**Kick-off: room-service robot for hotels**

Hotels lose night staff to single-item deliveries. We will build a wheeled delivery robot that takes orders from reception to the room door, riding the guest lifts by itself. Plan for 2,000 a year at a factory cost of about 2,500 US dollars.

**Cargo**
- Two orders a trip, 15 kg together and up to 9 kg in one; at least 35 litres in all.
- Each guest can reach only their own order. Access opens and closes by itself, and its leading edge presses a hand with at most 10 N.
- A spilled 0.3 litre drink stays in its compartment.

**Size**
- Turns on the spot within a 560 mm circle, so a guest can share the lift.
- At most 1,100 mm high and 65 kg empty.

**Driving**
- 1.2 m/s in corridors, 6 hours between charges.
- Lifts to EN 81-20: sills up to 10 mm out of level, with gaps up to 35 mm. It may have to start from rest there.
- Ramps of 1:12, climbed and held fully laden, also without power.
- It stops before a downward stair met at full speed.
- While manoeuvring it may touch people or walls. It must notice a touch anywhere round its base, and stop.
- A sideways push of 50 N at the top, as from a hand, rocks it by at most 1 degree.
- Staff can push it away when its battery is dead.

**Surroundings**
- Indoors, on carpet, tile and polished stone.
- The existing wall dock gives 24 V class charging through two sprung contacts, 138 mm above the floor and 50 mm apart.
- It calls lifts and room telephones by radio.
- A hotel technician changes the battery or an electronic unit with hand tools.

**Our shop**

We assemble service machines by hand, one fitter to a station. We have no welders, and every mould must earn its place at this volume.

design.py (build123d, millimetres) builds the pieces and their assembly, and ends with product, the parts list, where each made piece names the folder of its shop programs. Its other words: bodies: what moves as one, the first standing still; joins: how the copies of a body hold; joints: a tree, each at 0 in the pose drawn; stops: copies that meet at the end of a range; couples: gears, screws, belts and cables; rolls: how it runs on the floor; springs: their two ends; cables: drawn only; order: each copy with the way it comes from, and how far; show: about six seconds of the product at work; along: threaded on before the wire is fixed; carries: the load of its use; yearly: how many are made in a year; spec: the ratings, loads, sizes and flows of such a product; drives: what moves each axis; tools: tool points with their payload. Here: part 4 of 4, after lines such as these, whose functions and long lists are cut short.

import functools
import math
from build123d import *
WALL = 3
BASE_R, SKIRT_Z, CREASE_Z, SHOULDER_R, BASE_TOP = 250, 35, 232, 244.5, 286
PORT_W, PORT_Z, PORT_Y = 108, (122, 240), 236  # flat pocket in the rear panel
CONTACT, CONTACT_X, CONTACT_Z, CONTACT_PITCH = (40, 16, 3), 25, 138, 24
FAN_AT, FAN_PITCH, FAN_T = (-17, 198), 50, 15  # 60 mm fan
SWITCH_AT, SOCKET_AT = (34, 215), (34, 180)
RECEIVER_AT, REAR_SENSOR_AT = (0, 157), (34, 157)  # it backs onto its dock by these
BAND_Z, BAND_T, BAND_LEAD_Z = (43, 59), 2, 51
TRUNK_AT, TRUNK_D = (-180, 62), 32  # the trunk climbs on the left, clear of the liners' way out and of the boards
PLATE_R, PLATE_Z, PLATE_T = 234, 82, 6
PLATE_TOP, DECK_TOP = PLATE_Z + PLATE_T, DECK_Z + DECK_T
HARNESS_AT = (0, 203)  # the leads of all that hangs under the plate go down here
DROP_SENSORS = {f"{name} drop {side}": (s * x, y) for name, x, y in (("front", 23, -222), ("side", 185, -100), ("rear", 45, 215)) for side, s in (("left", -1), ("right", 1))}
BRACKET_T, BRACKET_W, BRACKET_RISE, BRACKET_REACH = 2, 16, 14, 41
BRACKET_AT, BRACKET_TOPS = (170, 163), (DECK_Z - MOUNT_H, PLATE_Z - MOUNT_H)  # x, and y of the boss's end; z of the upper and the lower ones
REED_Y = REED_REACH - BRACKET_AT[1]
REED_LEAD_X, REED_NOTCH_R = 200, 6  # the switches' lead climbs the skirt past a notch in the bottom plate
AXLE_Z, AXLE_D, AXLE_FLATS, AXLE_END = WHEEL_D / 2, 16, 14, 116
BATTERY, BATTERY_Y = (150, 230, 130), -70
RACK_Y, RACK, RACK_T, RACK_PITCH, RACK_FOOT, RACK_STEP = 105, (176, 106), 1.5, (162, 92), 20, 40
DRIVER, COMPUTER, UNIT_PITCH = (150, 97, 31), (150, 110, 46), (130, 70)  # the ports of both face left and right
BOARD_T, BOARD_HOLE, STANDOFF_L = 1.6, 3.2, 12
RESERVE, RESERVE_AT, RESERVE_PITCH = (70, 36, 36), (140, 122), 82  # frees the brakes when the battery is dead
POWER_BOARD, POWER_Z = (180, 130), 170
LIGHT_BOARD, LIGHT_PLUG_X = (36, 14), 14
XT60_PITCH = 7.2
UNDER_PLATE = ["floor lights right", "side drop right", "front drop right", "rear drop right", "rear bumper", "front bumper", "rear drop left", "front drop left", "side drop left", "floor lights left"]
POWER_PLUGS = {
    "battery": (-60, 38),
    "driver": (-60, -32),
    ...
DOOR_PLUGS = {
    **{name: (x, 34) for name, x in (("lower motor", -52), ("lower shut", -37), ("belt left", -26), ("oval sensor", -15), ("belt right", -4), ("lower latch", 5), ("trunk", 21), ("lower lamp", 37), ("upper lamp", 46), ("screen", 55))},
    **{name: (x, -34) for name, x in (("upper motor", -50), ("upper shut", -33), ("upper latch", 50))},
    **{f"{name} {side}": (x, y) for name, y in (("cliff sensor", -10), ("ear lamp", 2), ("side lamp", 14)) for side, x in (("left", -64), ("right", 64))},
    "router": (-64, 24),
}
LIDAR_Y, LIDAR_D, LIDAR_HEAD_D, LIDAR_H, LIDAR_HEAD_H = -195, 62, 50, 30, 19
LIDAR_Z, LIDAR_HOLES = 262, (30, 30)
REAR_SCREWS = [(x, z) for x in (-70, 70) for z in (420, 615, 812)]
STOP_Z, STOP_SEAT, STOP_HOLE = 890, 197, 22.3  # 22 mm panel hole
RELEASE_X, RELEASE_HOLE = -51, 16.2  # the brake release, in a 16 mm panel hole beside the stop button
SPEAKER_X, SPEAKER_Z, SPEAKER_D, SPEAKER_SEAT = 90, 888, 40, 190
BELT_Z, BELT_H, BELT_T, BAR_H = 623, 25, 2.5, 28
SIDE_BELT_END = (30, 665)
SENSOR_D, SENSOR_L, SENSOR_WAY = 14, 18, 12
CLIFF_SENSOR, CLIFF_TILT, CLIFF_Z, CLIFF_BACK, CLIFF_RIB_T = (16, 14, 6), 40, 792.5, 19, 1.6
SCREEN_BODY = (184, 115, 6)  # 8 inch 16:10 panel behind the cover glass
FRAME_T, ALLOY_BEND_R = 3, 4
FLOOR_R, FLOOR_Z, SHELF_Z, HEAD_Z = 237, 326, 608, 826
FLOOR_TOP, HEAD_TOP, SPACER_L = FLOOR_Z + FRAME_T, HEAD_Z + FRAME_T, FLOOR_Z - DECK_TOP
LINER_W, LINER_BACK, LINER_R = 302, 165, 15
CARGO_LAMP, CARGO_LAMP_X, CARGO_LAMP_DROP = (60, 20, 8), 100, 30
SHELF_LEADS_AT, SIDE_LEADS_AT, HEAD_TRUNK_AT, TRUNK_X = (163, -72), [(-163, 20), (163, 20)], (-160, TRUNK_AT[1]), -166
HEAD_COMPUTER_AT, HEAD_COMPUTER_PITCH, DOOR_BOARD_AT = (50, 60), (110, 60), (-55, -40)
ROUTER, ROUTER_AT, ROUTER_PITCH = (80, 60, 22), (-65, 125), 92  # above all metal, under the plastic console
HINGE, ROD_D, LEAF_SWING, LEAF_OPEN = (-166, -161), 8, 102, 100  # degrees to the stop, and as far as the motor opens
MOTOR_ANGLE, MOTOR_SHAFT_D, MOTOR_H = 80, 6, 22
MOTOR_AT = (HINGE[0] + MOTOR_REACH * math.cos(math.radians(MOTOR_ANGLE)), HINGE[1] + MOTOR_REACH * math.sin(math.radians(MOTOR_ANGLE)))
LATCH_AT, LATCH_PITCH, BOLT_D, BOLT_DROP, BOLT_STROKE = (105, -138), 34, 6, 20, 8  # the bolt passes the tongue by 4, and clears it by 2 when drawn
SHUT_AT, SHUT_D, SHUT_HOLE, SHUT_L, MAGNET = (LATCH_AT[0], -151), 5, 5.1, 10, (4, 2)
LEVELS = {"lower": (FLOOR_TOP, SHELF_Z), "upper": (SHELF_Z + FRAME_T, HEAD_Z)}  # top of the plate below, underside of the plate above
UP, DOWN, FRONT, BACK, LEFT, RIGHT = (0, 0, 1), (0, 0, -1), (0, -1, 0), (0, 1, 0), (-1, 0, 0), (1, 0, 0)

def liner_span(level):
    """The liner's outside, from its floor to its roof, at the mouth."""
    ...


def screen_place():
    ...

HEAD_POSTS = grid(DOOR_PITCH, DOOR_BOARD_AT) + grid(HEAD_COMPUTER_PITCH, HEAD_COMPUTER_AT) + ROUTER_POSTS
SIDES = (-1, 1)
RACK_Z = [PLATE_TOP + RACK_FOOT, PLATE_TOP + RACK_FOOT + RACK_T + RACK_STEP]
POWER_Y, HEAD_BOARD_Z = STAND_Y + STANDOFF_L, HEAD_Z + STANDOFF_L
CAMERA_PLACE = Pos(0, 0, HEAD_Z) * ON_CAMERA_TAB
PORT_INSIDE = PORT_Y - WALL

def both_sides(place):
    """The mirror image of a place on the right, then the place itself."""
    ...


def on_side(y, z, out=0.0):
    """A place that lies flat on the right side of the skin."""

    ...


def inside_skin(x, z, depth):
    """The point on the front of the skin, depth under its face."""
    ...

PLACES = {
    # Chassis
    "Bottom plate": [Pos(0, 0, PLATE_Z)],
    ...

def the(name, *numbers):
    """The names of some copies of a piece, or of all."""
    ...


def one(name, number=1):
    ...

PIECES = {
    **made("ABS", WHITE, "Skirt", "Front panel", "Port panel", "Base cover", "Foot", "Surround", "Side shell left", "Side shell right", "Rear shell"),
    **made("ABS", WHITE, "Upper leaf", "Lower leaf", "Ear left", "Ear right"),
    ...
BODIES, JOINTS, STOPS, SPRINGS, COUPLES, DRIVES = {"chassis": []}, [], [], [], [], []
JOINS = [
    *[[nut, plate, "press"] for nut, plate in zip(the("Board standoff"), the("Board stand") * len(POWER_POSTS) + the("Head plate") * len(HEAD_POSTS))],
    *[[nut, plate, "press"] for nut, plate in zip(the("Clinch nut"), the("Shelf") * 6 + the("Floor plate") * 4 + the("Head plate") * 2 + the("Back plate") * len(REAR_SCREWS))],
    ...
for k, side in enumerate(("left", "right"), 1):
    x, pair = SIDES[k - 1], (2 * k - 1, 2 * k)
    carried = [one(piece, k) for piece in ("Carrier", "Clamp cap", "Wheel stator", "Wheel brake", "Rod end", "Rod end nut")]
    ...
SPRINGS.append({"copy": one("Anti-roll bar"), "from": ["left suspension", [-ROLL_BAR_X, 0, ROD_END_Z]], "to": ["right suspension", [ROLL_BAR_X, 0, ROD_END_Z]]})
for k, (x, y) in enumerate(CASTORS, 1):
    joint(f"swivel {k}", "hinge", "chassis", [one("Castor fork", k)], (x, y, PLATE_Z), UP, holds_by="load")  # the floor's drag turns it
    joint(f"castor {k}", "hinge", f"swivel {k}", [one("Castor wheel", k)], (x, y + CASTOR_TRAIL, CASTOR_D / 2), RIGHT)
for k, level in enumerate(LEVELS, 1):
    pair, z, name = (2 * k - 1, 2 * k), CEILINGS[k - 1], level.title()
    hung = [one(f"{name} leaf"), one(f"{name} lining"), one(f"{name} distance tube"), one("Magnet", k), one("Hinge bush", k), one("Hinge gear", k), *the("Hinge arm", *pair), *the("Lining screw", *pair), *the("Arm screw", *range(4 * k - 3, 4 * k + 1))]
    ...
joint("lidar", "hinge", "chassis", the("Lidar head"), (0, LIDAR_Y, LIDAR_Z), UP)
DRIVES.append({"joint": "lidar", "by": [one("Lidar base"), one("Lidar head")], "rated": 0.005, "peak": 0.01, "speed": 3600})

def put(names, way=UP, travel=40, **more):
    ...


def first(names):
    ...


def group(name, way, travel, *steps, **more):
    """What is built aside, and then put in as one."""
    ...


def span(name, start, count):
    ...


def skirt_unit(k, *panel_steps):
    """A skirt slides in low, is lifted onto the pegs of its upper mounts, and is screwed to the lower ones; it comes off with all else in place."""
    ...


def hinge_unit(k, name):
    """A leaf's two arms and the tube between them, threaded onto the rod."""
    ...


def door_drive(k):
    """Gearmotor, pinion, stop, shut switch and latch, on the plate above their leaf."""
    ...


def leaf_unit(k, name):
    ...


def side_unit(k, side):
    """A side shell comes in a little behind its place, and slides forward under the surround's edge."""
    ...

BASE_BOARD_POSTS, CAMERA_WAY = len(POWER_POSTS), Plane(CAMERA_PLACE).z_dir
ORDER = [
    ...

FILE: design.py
    *group("guard", UP, 190, first(one("Battery guard")), put(one("Battery pad"), DOWN, 150)),
    put(the("Guard screw"), UP, 190),
    put(the("Rack foot"), UP, 190),
    *group("driver shelf", UP, 150, first(one("Board shelf")), put(one("Motor driver")), put(span("Rack screw", 1, 4), DOWN)),
    put(the("Rack standoff"), UP, 150),
    *group("computer shelf", UP, 110, first(one("Board shelf", 2)), put(one("Navigation computer")), put(span("Rack screw", 5, 4), DOWN)),
    put(span("Rack screw", 9, 4), UP, 110),
    *group(
        "deck", UP, 130,
        first(one("Deck")),
        put(the("Trunk grommet") + the("Spacer")),
        put(span("Spacer screw", 1, 4) + the("Upper mount") + the("Skirt magnet", 1, 2), DOWN),
        *group("lidar", DOWN, 80, first(one("Lidar saddle")), put([one("Lidar base"), one("Lidar head")]), put(the("Lidar screw"), DOWN)),
        put(the("Saddle screw"), DOWN),
    ),
    put(span("Post screw", 11, 6) + the("Pillar screw")),
    *group("power board", BACK, 110, first(one("Board stand")), put(span("Board standoff", 1, BASE_BOARD_POSTS), FRONT), put(one("Power board"), BACK), put(span("Board screw", 1, BASE_BOARD_POSTS), BACK)),
    put(the("Stand screw"), UP, 15),
    put(one("Base cover"), UP, 90),
    put(the("Cover screw"), UP, 90),
    *group(
        "floor", UP, 40,
        first(one("Floor plate")),
        put(span("Clinch nut", 7, 2), DOWN),
        put(span("Clinch nut", 9, 2), FRONT, 30),
        put(the("Upright") + the("Hinge rod") + span("Liner buffer", 1, 2) + the("Frame grommet", 1)),
        put(span("Upright screw", 1, 4) + the("Rod screw"), DOWN),
        *group("foot", DOWN, 40, first(one("Foot")), put(span("Insert", 5, 4))),
        put(the("Foot screw")),
    ),
    put(span("Spacer screw", 5, 4)),
    *hinge_unit(1, "Lower"),
    *group(
        "shelf", UP, 260,
        first(one("Shelf")),
        put(the("Clinch nut", 1, 3), RIGHT, 10),
        put(the("Clinch nut", 2, 4), LEFT, 10),
        put(span("Clinch nut", 5, 2), DOWN),
        put(the("Liner buffer", 3, 4)),
        put(the("Cable clip"), LEFT, 20),
        put(the("Sensor grommet"), BACK, 20),
        *door_drive(1),
    ),
    put(the("Shelf screw", 1, 3), LEFT),
    put(the("Shelf screw", 2, 4), RIGHT),
    *hinge_unit(2, "Upper"),
    *group(
        "head", UP, 50,
        first(one("Head plate")),
        put(span("Board standoff", BASE_BOARD_POSTS + 1, len(HEAD_POSTS)), DOWN),
        put(the("Grommet") + the("Frame grommet", 2)),
        put(span("Clinch nut", 11, 2), FRONT, 30),
        put(the("Depth camera"), CAMERA_WAY, 30),
        put(the("Camera screw"), -CAMERA_WAY, 20),
        *door_drive(2),
    ),
    put(span("Upright screw", 5, 4)),
    *group(
        "surround", FRONT, 120,
        first(one("Surround")),
        put(the("Belt lamp") + the("Range sensor", 1) + the("Lower sill seal") + the("Upper sill seal"), BACK, 110),
        put(the("Belt lens") + the("Oval") + the("Visor") + the("Lower seal") + the("Upper seal"), FRONT, 110),
    ),
    put(the("Surround screw"), BACK, 20),
    *leaf_unit(1, "Lower"),
    *leaf_unit(2, "Upper"),
    put([one("Door board"), one("Screen computer"), one("Router")]),
    put(span("Board screw", BASE_BOARD_POSTS + 1, len(HEAD_POSTS))),
    *side_unit(1, "left"),
    *side_unit(2, "right"),
    *group("console", UP, 140, first(one("Console")), put(one("Screen")), put(span("Insert", 1, 4), DOWN), put(the("Short standoff") + the("Long standoff"), DOWN)),
    put(the("Console screw"), DOWN),
    *group("lower liner", BACK, 480, first(one("Lower liner")), put(one("Cargo lamp", 1), FRONT, 400)),
    *group("upper liner", BACK, 480, first(one("Upper liner")), put(one("Cargo lamp", 2), FRONT, 400)),
    *group("back plate", BACK, 80, first(one("Back plate")), put(span("Clinch nut", 13, len(REAR_SCREWS)), FRONT)),
    put(the("Back screw") + the("Liner screw"), BACK, 80),
    *group("rear shell", BACK, 120, first(one("Rear shell")), put(the("Stop button") + the("Release button"), BACK, 60), put([one("Button nut"), one("Socket nut", 2), *the("Speaker")], FRONT, 70)),
    put(the("Rear screw"), BACK, 70),
    *skirt_unit(1, first(one("Front panel"))),
    *skirt_unit(
        2,
        first(one("Port panel")),
        put(the("Charge contact") + [one("Main switch"), one("Charge socket"), one("Dock receiver"), one("Range sensor", 2)], BACK),
        put(the("Contact screw") + [one("Socket nut"), one("Fan")], FRONT),
        put(the("Fan screw"), BACK),
        put(the("Lock nut"), FRONT),
    ),
]

# Cables. Their ties, their plugs and the service loops to skirts, console and rear shell aren't drawn


def cable(d, *corners, colour="black", start="chassis"):
    """A cable in straight runs from corner to corner, bent to 3.6 diameters; start is the body that carries its first end."""
    points = [Vector(*corner) for corner in corners]
    through = [(points[0], (points[1] - points[0]).normalized())]
    for before, corner, after in zip(points, points[1:], points[2:]):
        a, b = (corner - before).normalized(), (after - corner).normalized()
        half = math.radians(a.get_angle(b)) / 2
        reach = 3.6 * d * math.tan(half)
        middle = corner + (b - a).normalized() * reach * math.tan(half / 2)
        through += [(corner - a * reach, a), (middle, (a + b).normalized()), (corner + b * reach, b)]
    through.append((points[-1], (points[-1] - points[-2]).normalized()))
    digits = lambda v: [round(c, 2) for c in v]
    return {"d": d, "finish": f"{colour} rubber", "through": [[start if k < 4 else "chassis", digits(at), digits(way)] for k, (at, way) in enumerate(through)]}


def power_plug(name, d, pole=0):
    """A plug on the power board, and the corner behind it: a lead leaves its plug straight. pole: 1 or -1, the upper or lower one of an XT60."""
    x, z = -POWER_PLUGS[name][0], POWER_Z + POWER_PLUGS[name][1] + pole * XT60_PITCH / 2
    return [(x, POWER_Y + BOARD_T + y, z) for y in (0, (XT60_H if pole else PLUG_H) + 3.6 * d)]


def round_stand(name, d, x, y, pole=0):
    """From a plug on the power board round the stand's edge at x, and forward to y."""
    plug, corner = power_plug(name, d, pole)
    return [plug, corner, (x, *corner[1:]), (x, y, corner[2])]


def to_port(name, d, at, y, **more):
    """From a plug on the power board to a part on the port panel, whose back lies at y."""
    plug, corner = power_plug(name, d)
    return cable(d, plug, corner, (-at[0], corner[1], at[1]), (-at[0], y, at[1]), **more)


def under_plate(name, *corners):
    """From a plug on the power board down through the bottom plate, each lead in a place of its own, and on under it."""
    k = UNDER_PLATE.index(name)
    x, y = HARNESS_AT[0] + 2.6 * (4.5 - k), HARNESS_AT[1]
    plug, corner = power_plug(name, 2.5)
    lane = [(x, max(corners[0][1], LANE_END), LOW_RUN)] if corners[0][1] < y - 50 else []
    return cable(2.5, plug, corner, (x, y, PLATE_TOP + 10), (x, y, LOW_RUN if lane else corners[0][2]), *lane, *corners)


def door_plug(name, rise):
    x, y = DOOR_BOARD_AT[0] + DOOR_PLUGS[name][0], DOOR_BOARD_AT[1] + DOOR_PLUGS[name][1]
    return [(x, y, z) for z in (HEAD_BOARD_Z + BOARD_T, rise)]


def light_plug(number, end):
    """The plug at one end of a light board."""
    return tuple((PLACES["Light board"][number - 1] * Pos(end * LIGHT_PLUG_X, 0, BOARD_T + 1.4)).position)


def to_shelf(name, place, y):
    """From the door board down the right side of the upper liner, and into the gap over the shelf at y. place: 0 to 5, round the grommet."""
    u, v, _ = Vector(*SHELF_LEADS_AT) + Vector(4.5, 0).rotate(Axis.Z, 60 * place)
    return [*door_plug(name, OVER_BOARD + 3 * place), (105, v - 14, OVER_BOARD + 3 * place), (u, v, OVER_BOARD + 3 * place), (u, v, BELT_Z), (135, y, BELT_Z)]


def trunk(aside, low, high, inward=0):
    """Up the left side from the base to the head, through three grommets and the clip, aside and inward of their middle."""
    x, y = TRUNK_AT[0] + inward, TRUNK_AT[1] + aside
    return [(x, y, low), (x, y, FLOOR_TOP + 30), (TRUNK_X + inward, y, FLOOR_TOP + 150), (TRUNK_X + inward, y, high)]


PLUG_H, XT60_H = 12, 24  # how far a mated plug stands on its board
DRIVER_SIDE, DRIVER_PLUG, COMPUTER_SIDE, COMPUTER_PLUG = DRIVER[0] / 2 + 5, RACK_Z[0] + RACK_T + 16, COMPUTER[0] / 2, RACK_Z[1] + 20
BATTERY_BACK, BATTERY_LEADS = BATTERY_Y + BATTERY[1] / 2, POWER_Z + POWER_PLUGS["battery"][1]
LOW_RUN, LIGHT_RUN, LANE_END, OVER_BOARD, OVER_HEAD = PLATE_Z - 9, PLATE_Z - BOARD_T - 1.4, -130, 860, 882
ROUTER_FRONT, ROUTER_PLUG = ROUTER_AT[1] - ROUTER[1] / 2, HEAD_BOARD_Z + 11
on_camera = lambda z: tuple((CAMERA_PLACE * Pos(0, 0, z)).position)
power_z = lambda name: POWER_Z + POWER_PLUGS[name][1]

# Supply rails
#   24 V, 45 A: the battery with its BMS ("battery", two leads of 6 mm2). Its gauge and thermistor answer on RS-485 ("battery data").
#     Dock contacts and charge socket feed it with 7.5 A, through diodes and the 10 A fuse F3 ("dock", "socket"); the controller reads both voltages,
#     so that it stops on the contacts and doesn't drive off with the cord in.
#   24 V, 5 A, switched: fuse F2 and the main switch ("main switch"); it feeds the computers, the converters and the stop circuit, and stays on at a stop.
#   24 V, 40 A, drives: fuse F1 and the contact of relay K1, which breaks 60 A at 30 V DC. Relay K2 first charges the driver's capacitors through 10 ohm.
#   24 V, 1 A, brake release: from fuse F2 ahead of the main switch, or from the reserve pack ("reserve"), each through a diode, and through a 1 A fuse.
#   12 V and 5 V in the base, each behind a 1 A fuse: converters on the power board.   12 V, 3 A and 5 V, 3 A in the cabinet: converters on the door board.
# Stop circuit ("stop")
#   One contact of the button feeds K1, K2 and both wheel brakes; the other is the driver's enable ("driver control"). With the button pressed, the
#   switch off, F2 blown or the BMS tripped, the brakes close with 97 N at the floor: laden, that stops it from 1.2 m/s in 0.5 m, and a 1:12 ramp asks 57 N.
#   The power board's controller takes the enable away first, and then opens relays and brakes, on a cliff or drop sensor, a bumper, a broken lead of any of
#   them, or a silent computer, which also falls silent if lidar or camera fails. Zener clamps let the coils drop out fast. It reads the drive rail back, and closes nothing if K1 has stuck or until a stop is
#   acknowledged on the screen. Only the cliff sensors look far enough for 1.2 m/s: it backs, turns on the spot and nears what lidar or camera see at 0.15 m/s.
#   After backing, it creeps at 0.05 m/s until the front castors have swung round.
# Brake release ("release")
#   While the yellow button is held, it feeds both brakes and switches their return with a MOSFET of its own, past stop button, main switch and controller;
#   the drives stay dead. With the battery flat or tripped, the reserve pack does so for over an hour.
# Base
#   Hub motors, 18 A peak each, with Hall sensors, encoders and 0.35 A brakes: the two channels of the motor driver ("driver", two leads of 6 mm2; CAN
#     from the computer), one cable through each hollow shaft, with three cores of 1.5 mm2 and ten fine ones.
#   Navigation computer: switched 24 V, 1.3 A, and the RS-485 pair ("computer"). Lidar and depth camera: its USB, 5 V.
#   Fan: 12 V ("fan").   Floor lights: 12 V ("floor lights"), two in a chain on each side.   Bumper strips: "front bumper", "rear bumper";
#     the skirt's four reed switches lie in series with the front one.
#   Drop sensors, dock receiver and rear range sensor: 5 V and an input of the controller each ("front drop", "side drop", "rear drop", "dock receiver", "rear sensor").
# Cabinet: the trunk ("trunk") takes the switched 24 V, the drive rail (2 A, fuse F4) and RS-485 to the door board
#   Cliff sensors: 5 V of the door board ("cliff sensor"); each one's output goes down a core of the trunk to an input of the power board's controller.
#   Door motors, limited to 0.5 A, with encoders: a DRV8871 each ("upper motor", "lower motor"); their worms hold the leaves.   Hall switches: "upper shut", "lower shut".
#   Latch solenoids, 12 V 0.4 A: a MOSFET with a diode each ("upper latch", "lower latch").   Range sensor: 5 V ("oval sensor").
#   Belt, side and ear lamps: one MOSFET, 12 V 0.6 A.   Cargo lamps: another; each of their leads has a plug behind its liner. All lamps lie behind a 1 A fuse.
#   Router: 12 V ("router"), Ethernet to both computers.   Screen computer: 12 V ("screen"); it drives the screen and both speakers.
CABLES = [
    cable(3, *round_stand("battery data", 3, -98, 120), (-50, 90, BATTERY_LEADS), (-50, BATTERY_BACK, BATTERY_LEADS)),
    cable(4, *round_stand("computer", 4, -98, 165), (-125, 150, COMPUTER_PLUG), (-125, 125, COMPUTER_PLUG), (-COMPUTER_SIDE, 125, COMPUTER_PLUG)),
    cable(4, *round_stand("driver control", 4, -98, 165), (-110, 132, DRIVER_PLUG), (-DRIVER_SIDE, 132, DRIVER_PLUG)),
    cable(3, (-COMPUTER_SIDE, 110, COMPUTER_PLUG), (-110, 116, COMPUTER_PLUG), (-110, 116, DRIVER_PLUG), (-DRIVER_SIDE, 116, DRIVER_PLUG)),
    cable(4, (COMPUTER_SIDE, 90, COMPUTER_PLUG), (128, 90, COMPUTER_PLUG), (128, 90, 234), (20, 30, 234), (20, -10, LIDAR_Z + 10), (20, LIDAR_Y + 23.7, LIDAR_Z + 10)),
    cable(2.5, *round_stand("reserve", 2.5, 98, RESERVE_AT[1]), (RESERVE_AT[0] - RESERVE[1] / 2, RESERVE_AT[1], power_z("reserve")), colour="red"),
    # To the port panel
    to_port("main switch", 3, SWITCH_AT, PORT_Y - 17, colour="red"),
    to_port("socket", 4, SOCKET_AT, PORT_Y - 15, colour="red"),
    *[to_port("dock", 3, (s * CONTACT_X, CONTACT_Z), PORT_Y, colour=colour) for s, colour in zip(SIDES, ("red", "black"))],
    to_port("dock receiver", 2.5, RECEIVER_AT, PORT_Y - SENSOR_L),
    to_port("rear sensor", 2.5, REAR_SENSOR_AT, PORT_Y - SENSOR_L),
    to_port("fan", 2.5, FAN_AT, PORT_INSIDE - FAN_T),
    # Under the bottom plate
    under_plate("front bumper", (0, -205, BAND_LEAD_Z), (0, -BASE_R, BAND_LEAD_Z)),
    under_plate("rear bumper", (0, BASE_R, BAND_LEAD_Z)),
    # The trunk
    cable(6, *round_stand("trunk", 6, -99, 150), *trunk(2, power_z("trunk"), OVER_HEAD), *door_plug("trunk", OVER_HEAD)[::-1]),
    cable(4, *round_stand("stop", 4, -101, 160), *trunk(9, power_z("stop"), STOP_Z), (0, 120, STOP_Z), (0, STOP_SEAT - 34, STOP_Z), colour="yellow"),
    cable(2.5, *round_stand("release", 2.5, -102, 160), *trunk(0, power_z("release"), STOP_Z + 8, 6), (RELEASE_X, 120, STOP_Z + 8), (RELEASE_X, 150, STOP_Z), (RELEASE_X, STOP_SEAT - 25, STOP_Z), colour="yellow"),
    cable(4, (-COMPUTER_SIDE, 72, COMPUTER_PLUG), (-125, 72, COMPUTER_PLUG), *trunk(-9, COMPUTER_PLUG, OVER_HEAD + 8), (-60, -60, OVER_HEAD + 8), on_camera(-55), on_camera(0)),
    cable(4, (-COMPUTER_SIDE, 92, COMPUTER_PLUG), (-125, 92, COMPUTER_PLUG), *trunk(-4, COMPUTER_PLUG, OVER_HEAD - 8), (-90, 45, ROUTER_PLUG + 8), (-90, ROUTER_FRONT, ROUTER_PLUG), colour="blue"),
    # Under the console
    cable(3, *door_plug("router", OVER_BOARD + 4), (-68, 45, ROUTER_PLUG), (-68, ROUTER_FRONT, ROUTER_PLUG), colour="red"),
    cable(4, (-48, ROUTER_FRONT, ROUTER_PLUG), (-48, 50, ROUTER_PLUG), (HEAD_COMPUTER_AT[0] - 50, 50, ROUTER_PLUG), colour="blue"),
    cable(3, *door_plug("screen", 852), (12, 8, 852), (12, HEAD_COMPUTER_AT[1] - 35, 852), colour="red"),
    cable(3, (70, 40, HEAD_BOARD_Z + 20), (70, 40, 895), *[tuple((screen_place() * Pos(70, 30, z)).position) for z in (-35, -SCREEN_BODY[2])], colour="grey"),
    cable(4, *door_plug("upper motor", 868), (MOTOR_AT[0] + 3, -85, 868), (MOTOR_AT[0] + 3, -85, HEAD_TOP + MOTOR_H - 0.5)),
    cable(2, *door_plug("upper shut", OVER_BOARD), (60, SHUT_AT[1], OVER_BOARD), (*SHUT_AT, OVER_BOARD), (*SHUT_AT, HEAD_TOP + 3)),
    cable(2.5, *door_plug("upper latch", 874), (*LATCH_AT, 874), (*LATCH_AT, HEAD_TOP + MOTOR_H)),
    # Over the shelf
    cable(4, *to_shelf("lower motor", 2, -86), (-100, -86, BELT_Z), (-125, -75, BELT_Z), (MOTOR_AT[0] + 13.5, -75, BELT_Z)),
    cable(2.5, *to_shelf("belt left", 1, -92), (-111, -92, BELT_Z), inside_skin(-111, BELT_Z, WALL + 2)),
    cable(2.5, *to_shelf("oval sensor", 3, -96), (0, -96, BELT_Z), inside_skin(0, BELT_Z, SENSOR_L + 0.3)),
    cable(2.5, *to_shelf("belt right", 0, -100), (62, -100, BELT_Z), inside_skin(62, BELT_Z, WALL + 2)),
    cable(2.5, *to_shelf("lower latch", 4, -104), (LATCH_AT[0], -104, BELT_Z), (LATCH_AT[0], LATCH_AT[1] + 9, BELT_Z)),
    cable(2, *to_shelf("lower shut", 5, -112), (135, SHUT_AT[1], BELT_Z), (*SHUT_AT, BELT_Z), (*SHUT_AT, SHELF_Z + FRAME_T + 3)),
]

for pole, colour in ((1, "black"), (-1, "red")):
    battery, z = round_stand("battery", 5.5, 100, 125, pole), DRIVER_PLUG - pole * XT60_PITCH / 2
    CABLES += [
        cable(5.5, *battery, (60, 80, battery[0][2]), (60, BATTERY_BACK, battery[0][2]), colour=colour),
        cable(5.5, *round_stand("driver", 5.5, 100, 165, -pole), (100, 128, z), (DRIVER_SIDE, 128, z), colour=colour),
    ]

for k, (side, s) in enumerate((("left", -1), ("right", 1)), 1):
    level = list(LEVELS)[k - 1]
    inner, outer, ear = light_plug(k + 1, -1), light_plug(3 * k - 2, -1), light_plug(4 + k, -1)
    front, beside, rear = (DROP_SENSORS[f"{name} drop {side}"] for name in ("front", "side", "rear"))
    cargo_z = liner_span(level)[1] - CARGO_LAMP_DROP
    lamp_end = both_sides(on_side(SIDE_BELT_END[0] - 8, SIDE_BELT_END[1] - 2, -WALL - 2))[k - 1]
    cliff = (PLACES["Cliff sensor"][k - 1] * Pos(-CLIFF_SENSOR[0] / 2, 0, CLIFF_SENSOR[2] / 2)).position
    reed_x, (high, low) = s * BRACKET_AT[0], (z - BRACKET_T - 1.5 for z in BRACKET_TOPS)
    along_skirt = [tuple(Vector(0, WALL + 2 - BASE_R, BAND_LEAD_Z + angle / 5).rotate(Axis.Z, s * angle)) for angle in (12, 24, 36)]
    CABLES += [
        cable(8, (s * (AXLE_END + 8), 0, AXLE_Z), (s * 82, 0, AXLE_Z), (s * 82, 0, 152), (s * 112, 60, 152), (s * 112, 100, DRIVER_PLUG), (s * DRIVER_SIDE, 100, DRIVER_PLUG), start=f"{side} suspension"),
        under_plate(f"front drop {side}", (front[0], -195, LOW_RUN), (front[0], front[1] + 6.5, LOW_RUN)),
        under_plate(f"side drop {side}", (s * 150, -92, LOW_RUN), (s * 160, beside[1], LOW_RUN), (beside[0] - s * 14.75, beside[1], LOW_RUN)),
        under_plate(f"rear drop {side}", (rear[0] - s * 14.75, rear[1], LOW_RUN)),
        under_plate(f"floor lights {side}", (s * 60, inner[1], LIGHT_RUN), inner),
        cable(2, light_plug(k + 1, 1), (s * 150, inner[1], LIGHT_RUN), (s * 150, outer[1], LIGHT_RUN), outer),
        cable(2, (s * 2.6, -BASE_R, BAND_LEAD_Z), (s * 2.6, 12 - BASE_R, BAND_LEAD_Z), *along_skirt, (s * 148, REED_Y, low), (reed_x - s * 3.5, REED_Y, low)),
        cable(2, (reed_x + s * 3.5, REED_Y, low), (s * REED_LEAD_X, REED_Y, low), (s * REED_LEAD_X, REED_Y, high), (reed_x + s * 3.5, REED_Y, high)),
        cable(2, *door_plug(f"cliff sensor {side}", 858), (s * 160, -50, 858), (s * 193, -63, 858), (s * 210, -63, 858), (s * 202.5, cliff.Y, cliff.Z), tuple(cliff)),
        cable(2, *door_plug(f"ear lamp {side}", 858), (s * 160, -38, 858), (s * 192, -59, 858), (ear[0], -59, 858), ear),
        cable(2.5, *door_plug(f"side lamp {side}", 852), (*SIDE_LEADS_AT[k - 1], 852), (*SIDE_LEADS_AT[k - 1], SIDE_BELT_END[1] - 2), tuple(lamp_end.position)),
        cable(2, *door_plug(f"{level} lamp", 872), (112 - 6 * k, 110, 872), (112 - 6 * k, 180, 860), (CARGO_LAMP_X + 6 - 3 * k, 180, cargo_z), (CARGO_LAMP_X, LINER_BACK - WALL, cargo_z)),
        cable(2.5, (50 + s * 25, 85, HEAD_BOARD_Z + 20), (50 + s * 25, 85, SPEAKER_Z), (s * SPEAKER_X, 140, SPEAKER_Z), (s * SPEAKER_X, SPEAKER_SEAT - 16, SPEAKER_Z)),
    ]

product = {
    "name": "Hotel delivery robot",
    "yearly": 2000,
    "pieces": PIECES,
    "bodies": BODIES,
    "joins": JOINS,
    "joints": JOINTS,
    "stops": STOPS,
    "springs": SPRINGS,
    "couples": COUPLES,
    "drives": DRIVES,
    "rolls": {"along": FRONT, "wheels": [["left wheel", "Tyre-1"], ["right wheel", "Tyre-2"], *[[f"castor {k}", f"Castor wheel-{k}"] for k in range(1, 5)]]},
    "tools": [{"on": "Lower liner-1", "at": [0, 0, 400], "payload_kg": 9}, {"on": "Upper liner-1", "at": [0, 0, 680], "payload_kg": 6}],
    "carries": [{"on": ["Lower liner-1"], "newtons": 90}, {"on": ["Upper liner-1"], "newtons": 60}],
    "cables": CABLES,
    "order": ORDER,
    "show": [
        {"move": {"roll": 450, "lidar": 1440}, "seconds": 1.8},
        {"light": True, "move": {"upper latch": BOLT_STROKE, "lower latch": BOLT_STROKE}, "seconds": 0.3},
        {"move": {"upper leaf": LEAF_OPEN}, "seconds": 1.2},
        {"move": {"lower leaf": LEAF_OPEN}, "seconds": 1.2},
        {"move": {"upper leaf": 0, "lower leaf": 0}, "seconds": 1.3},
        {"move": {"upper latch": 0, "lower latch": 0}, "seconds": 0.3},
        {"move": {"roll": 0, "lidar": 2880}, "seconds": 1.4},
    ],
    "spec": {"size": [504, 504, 974], "grams": 55000, "volts": 24, "run_hours": 6},
}
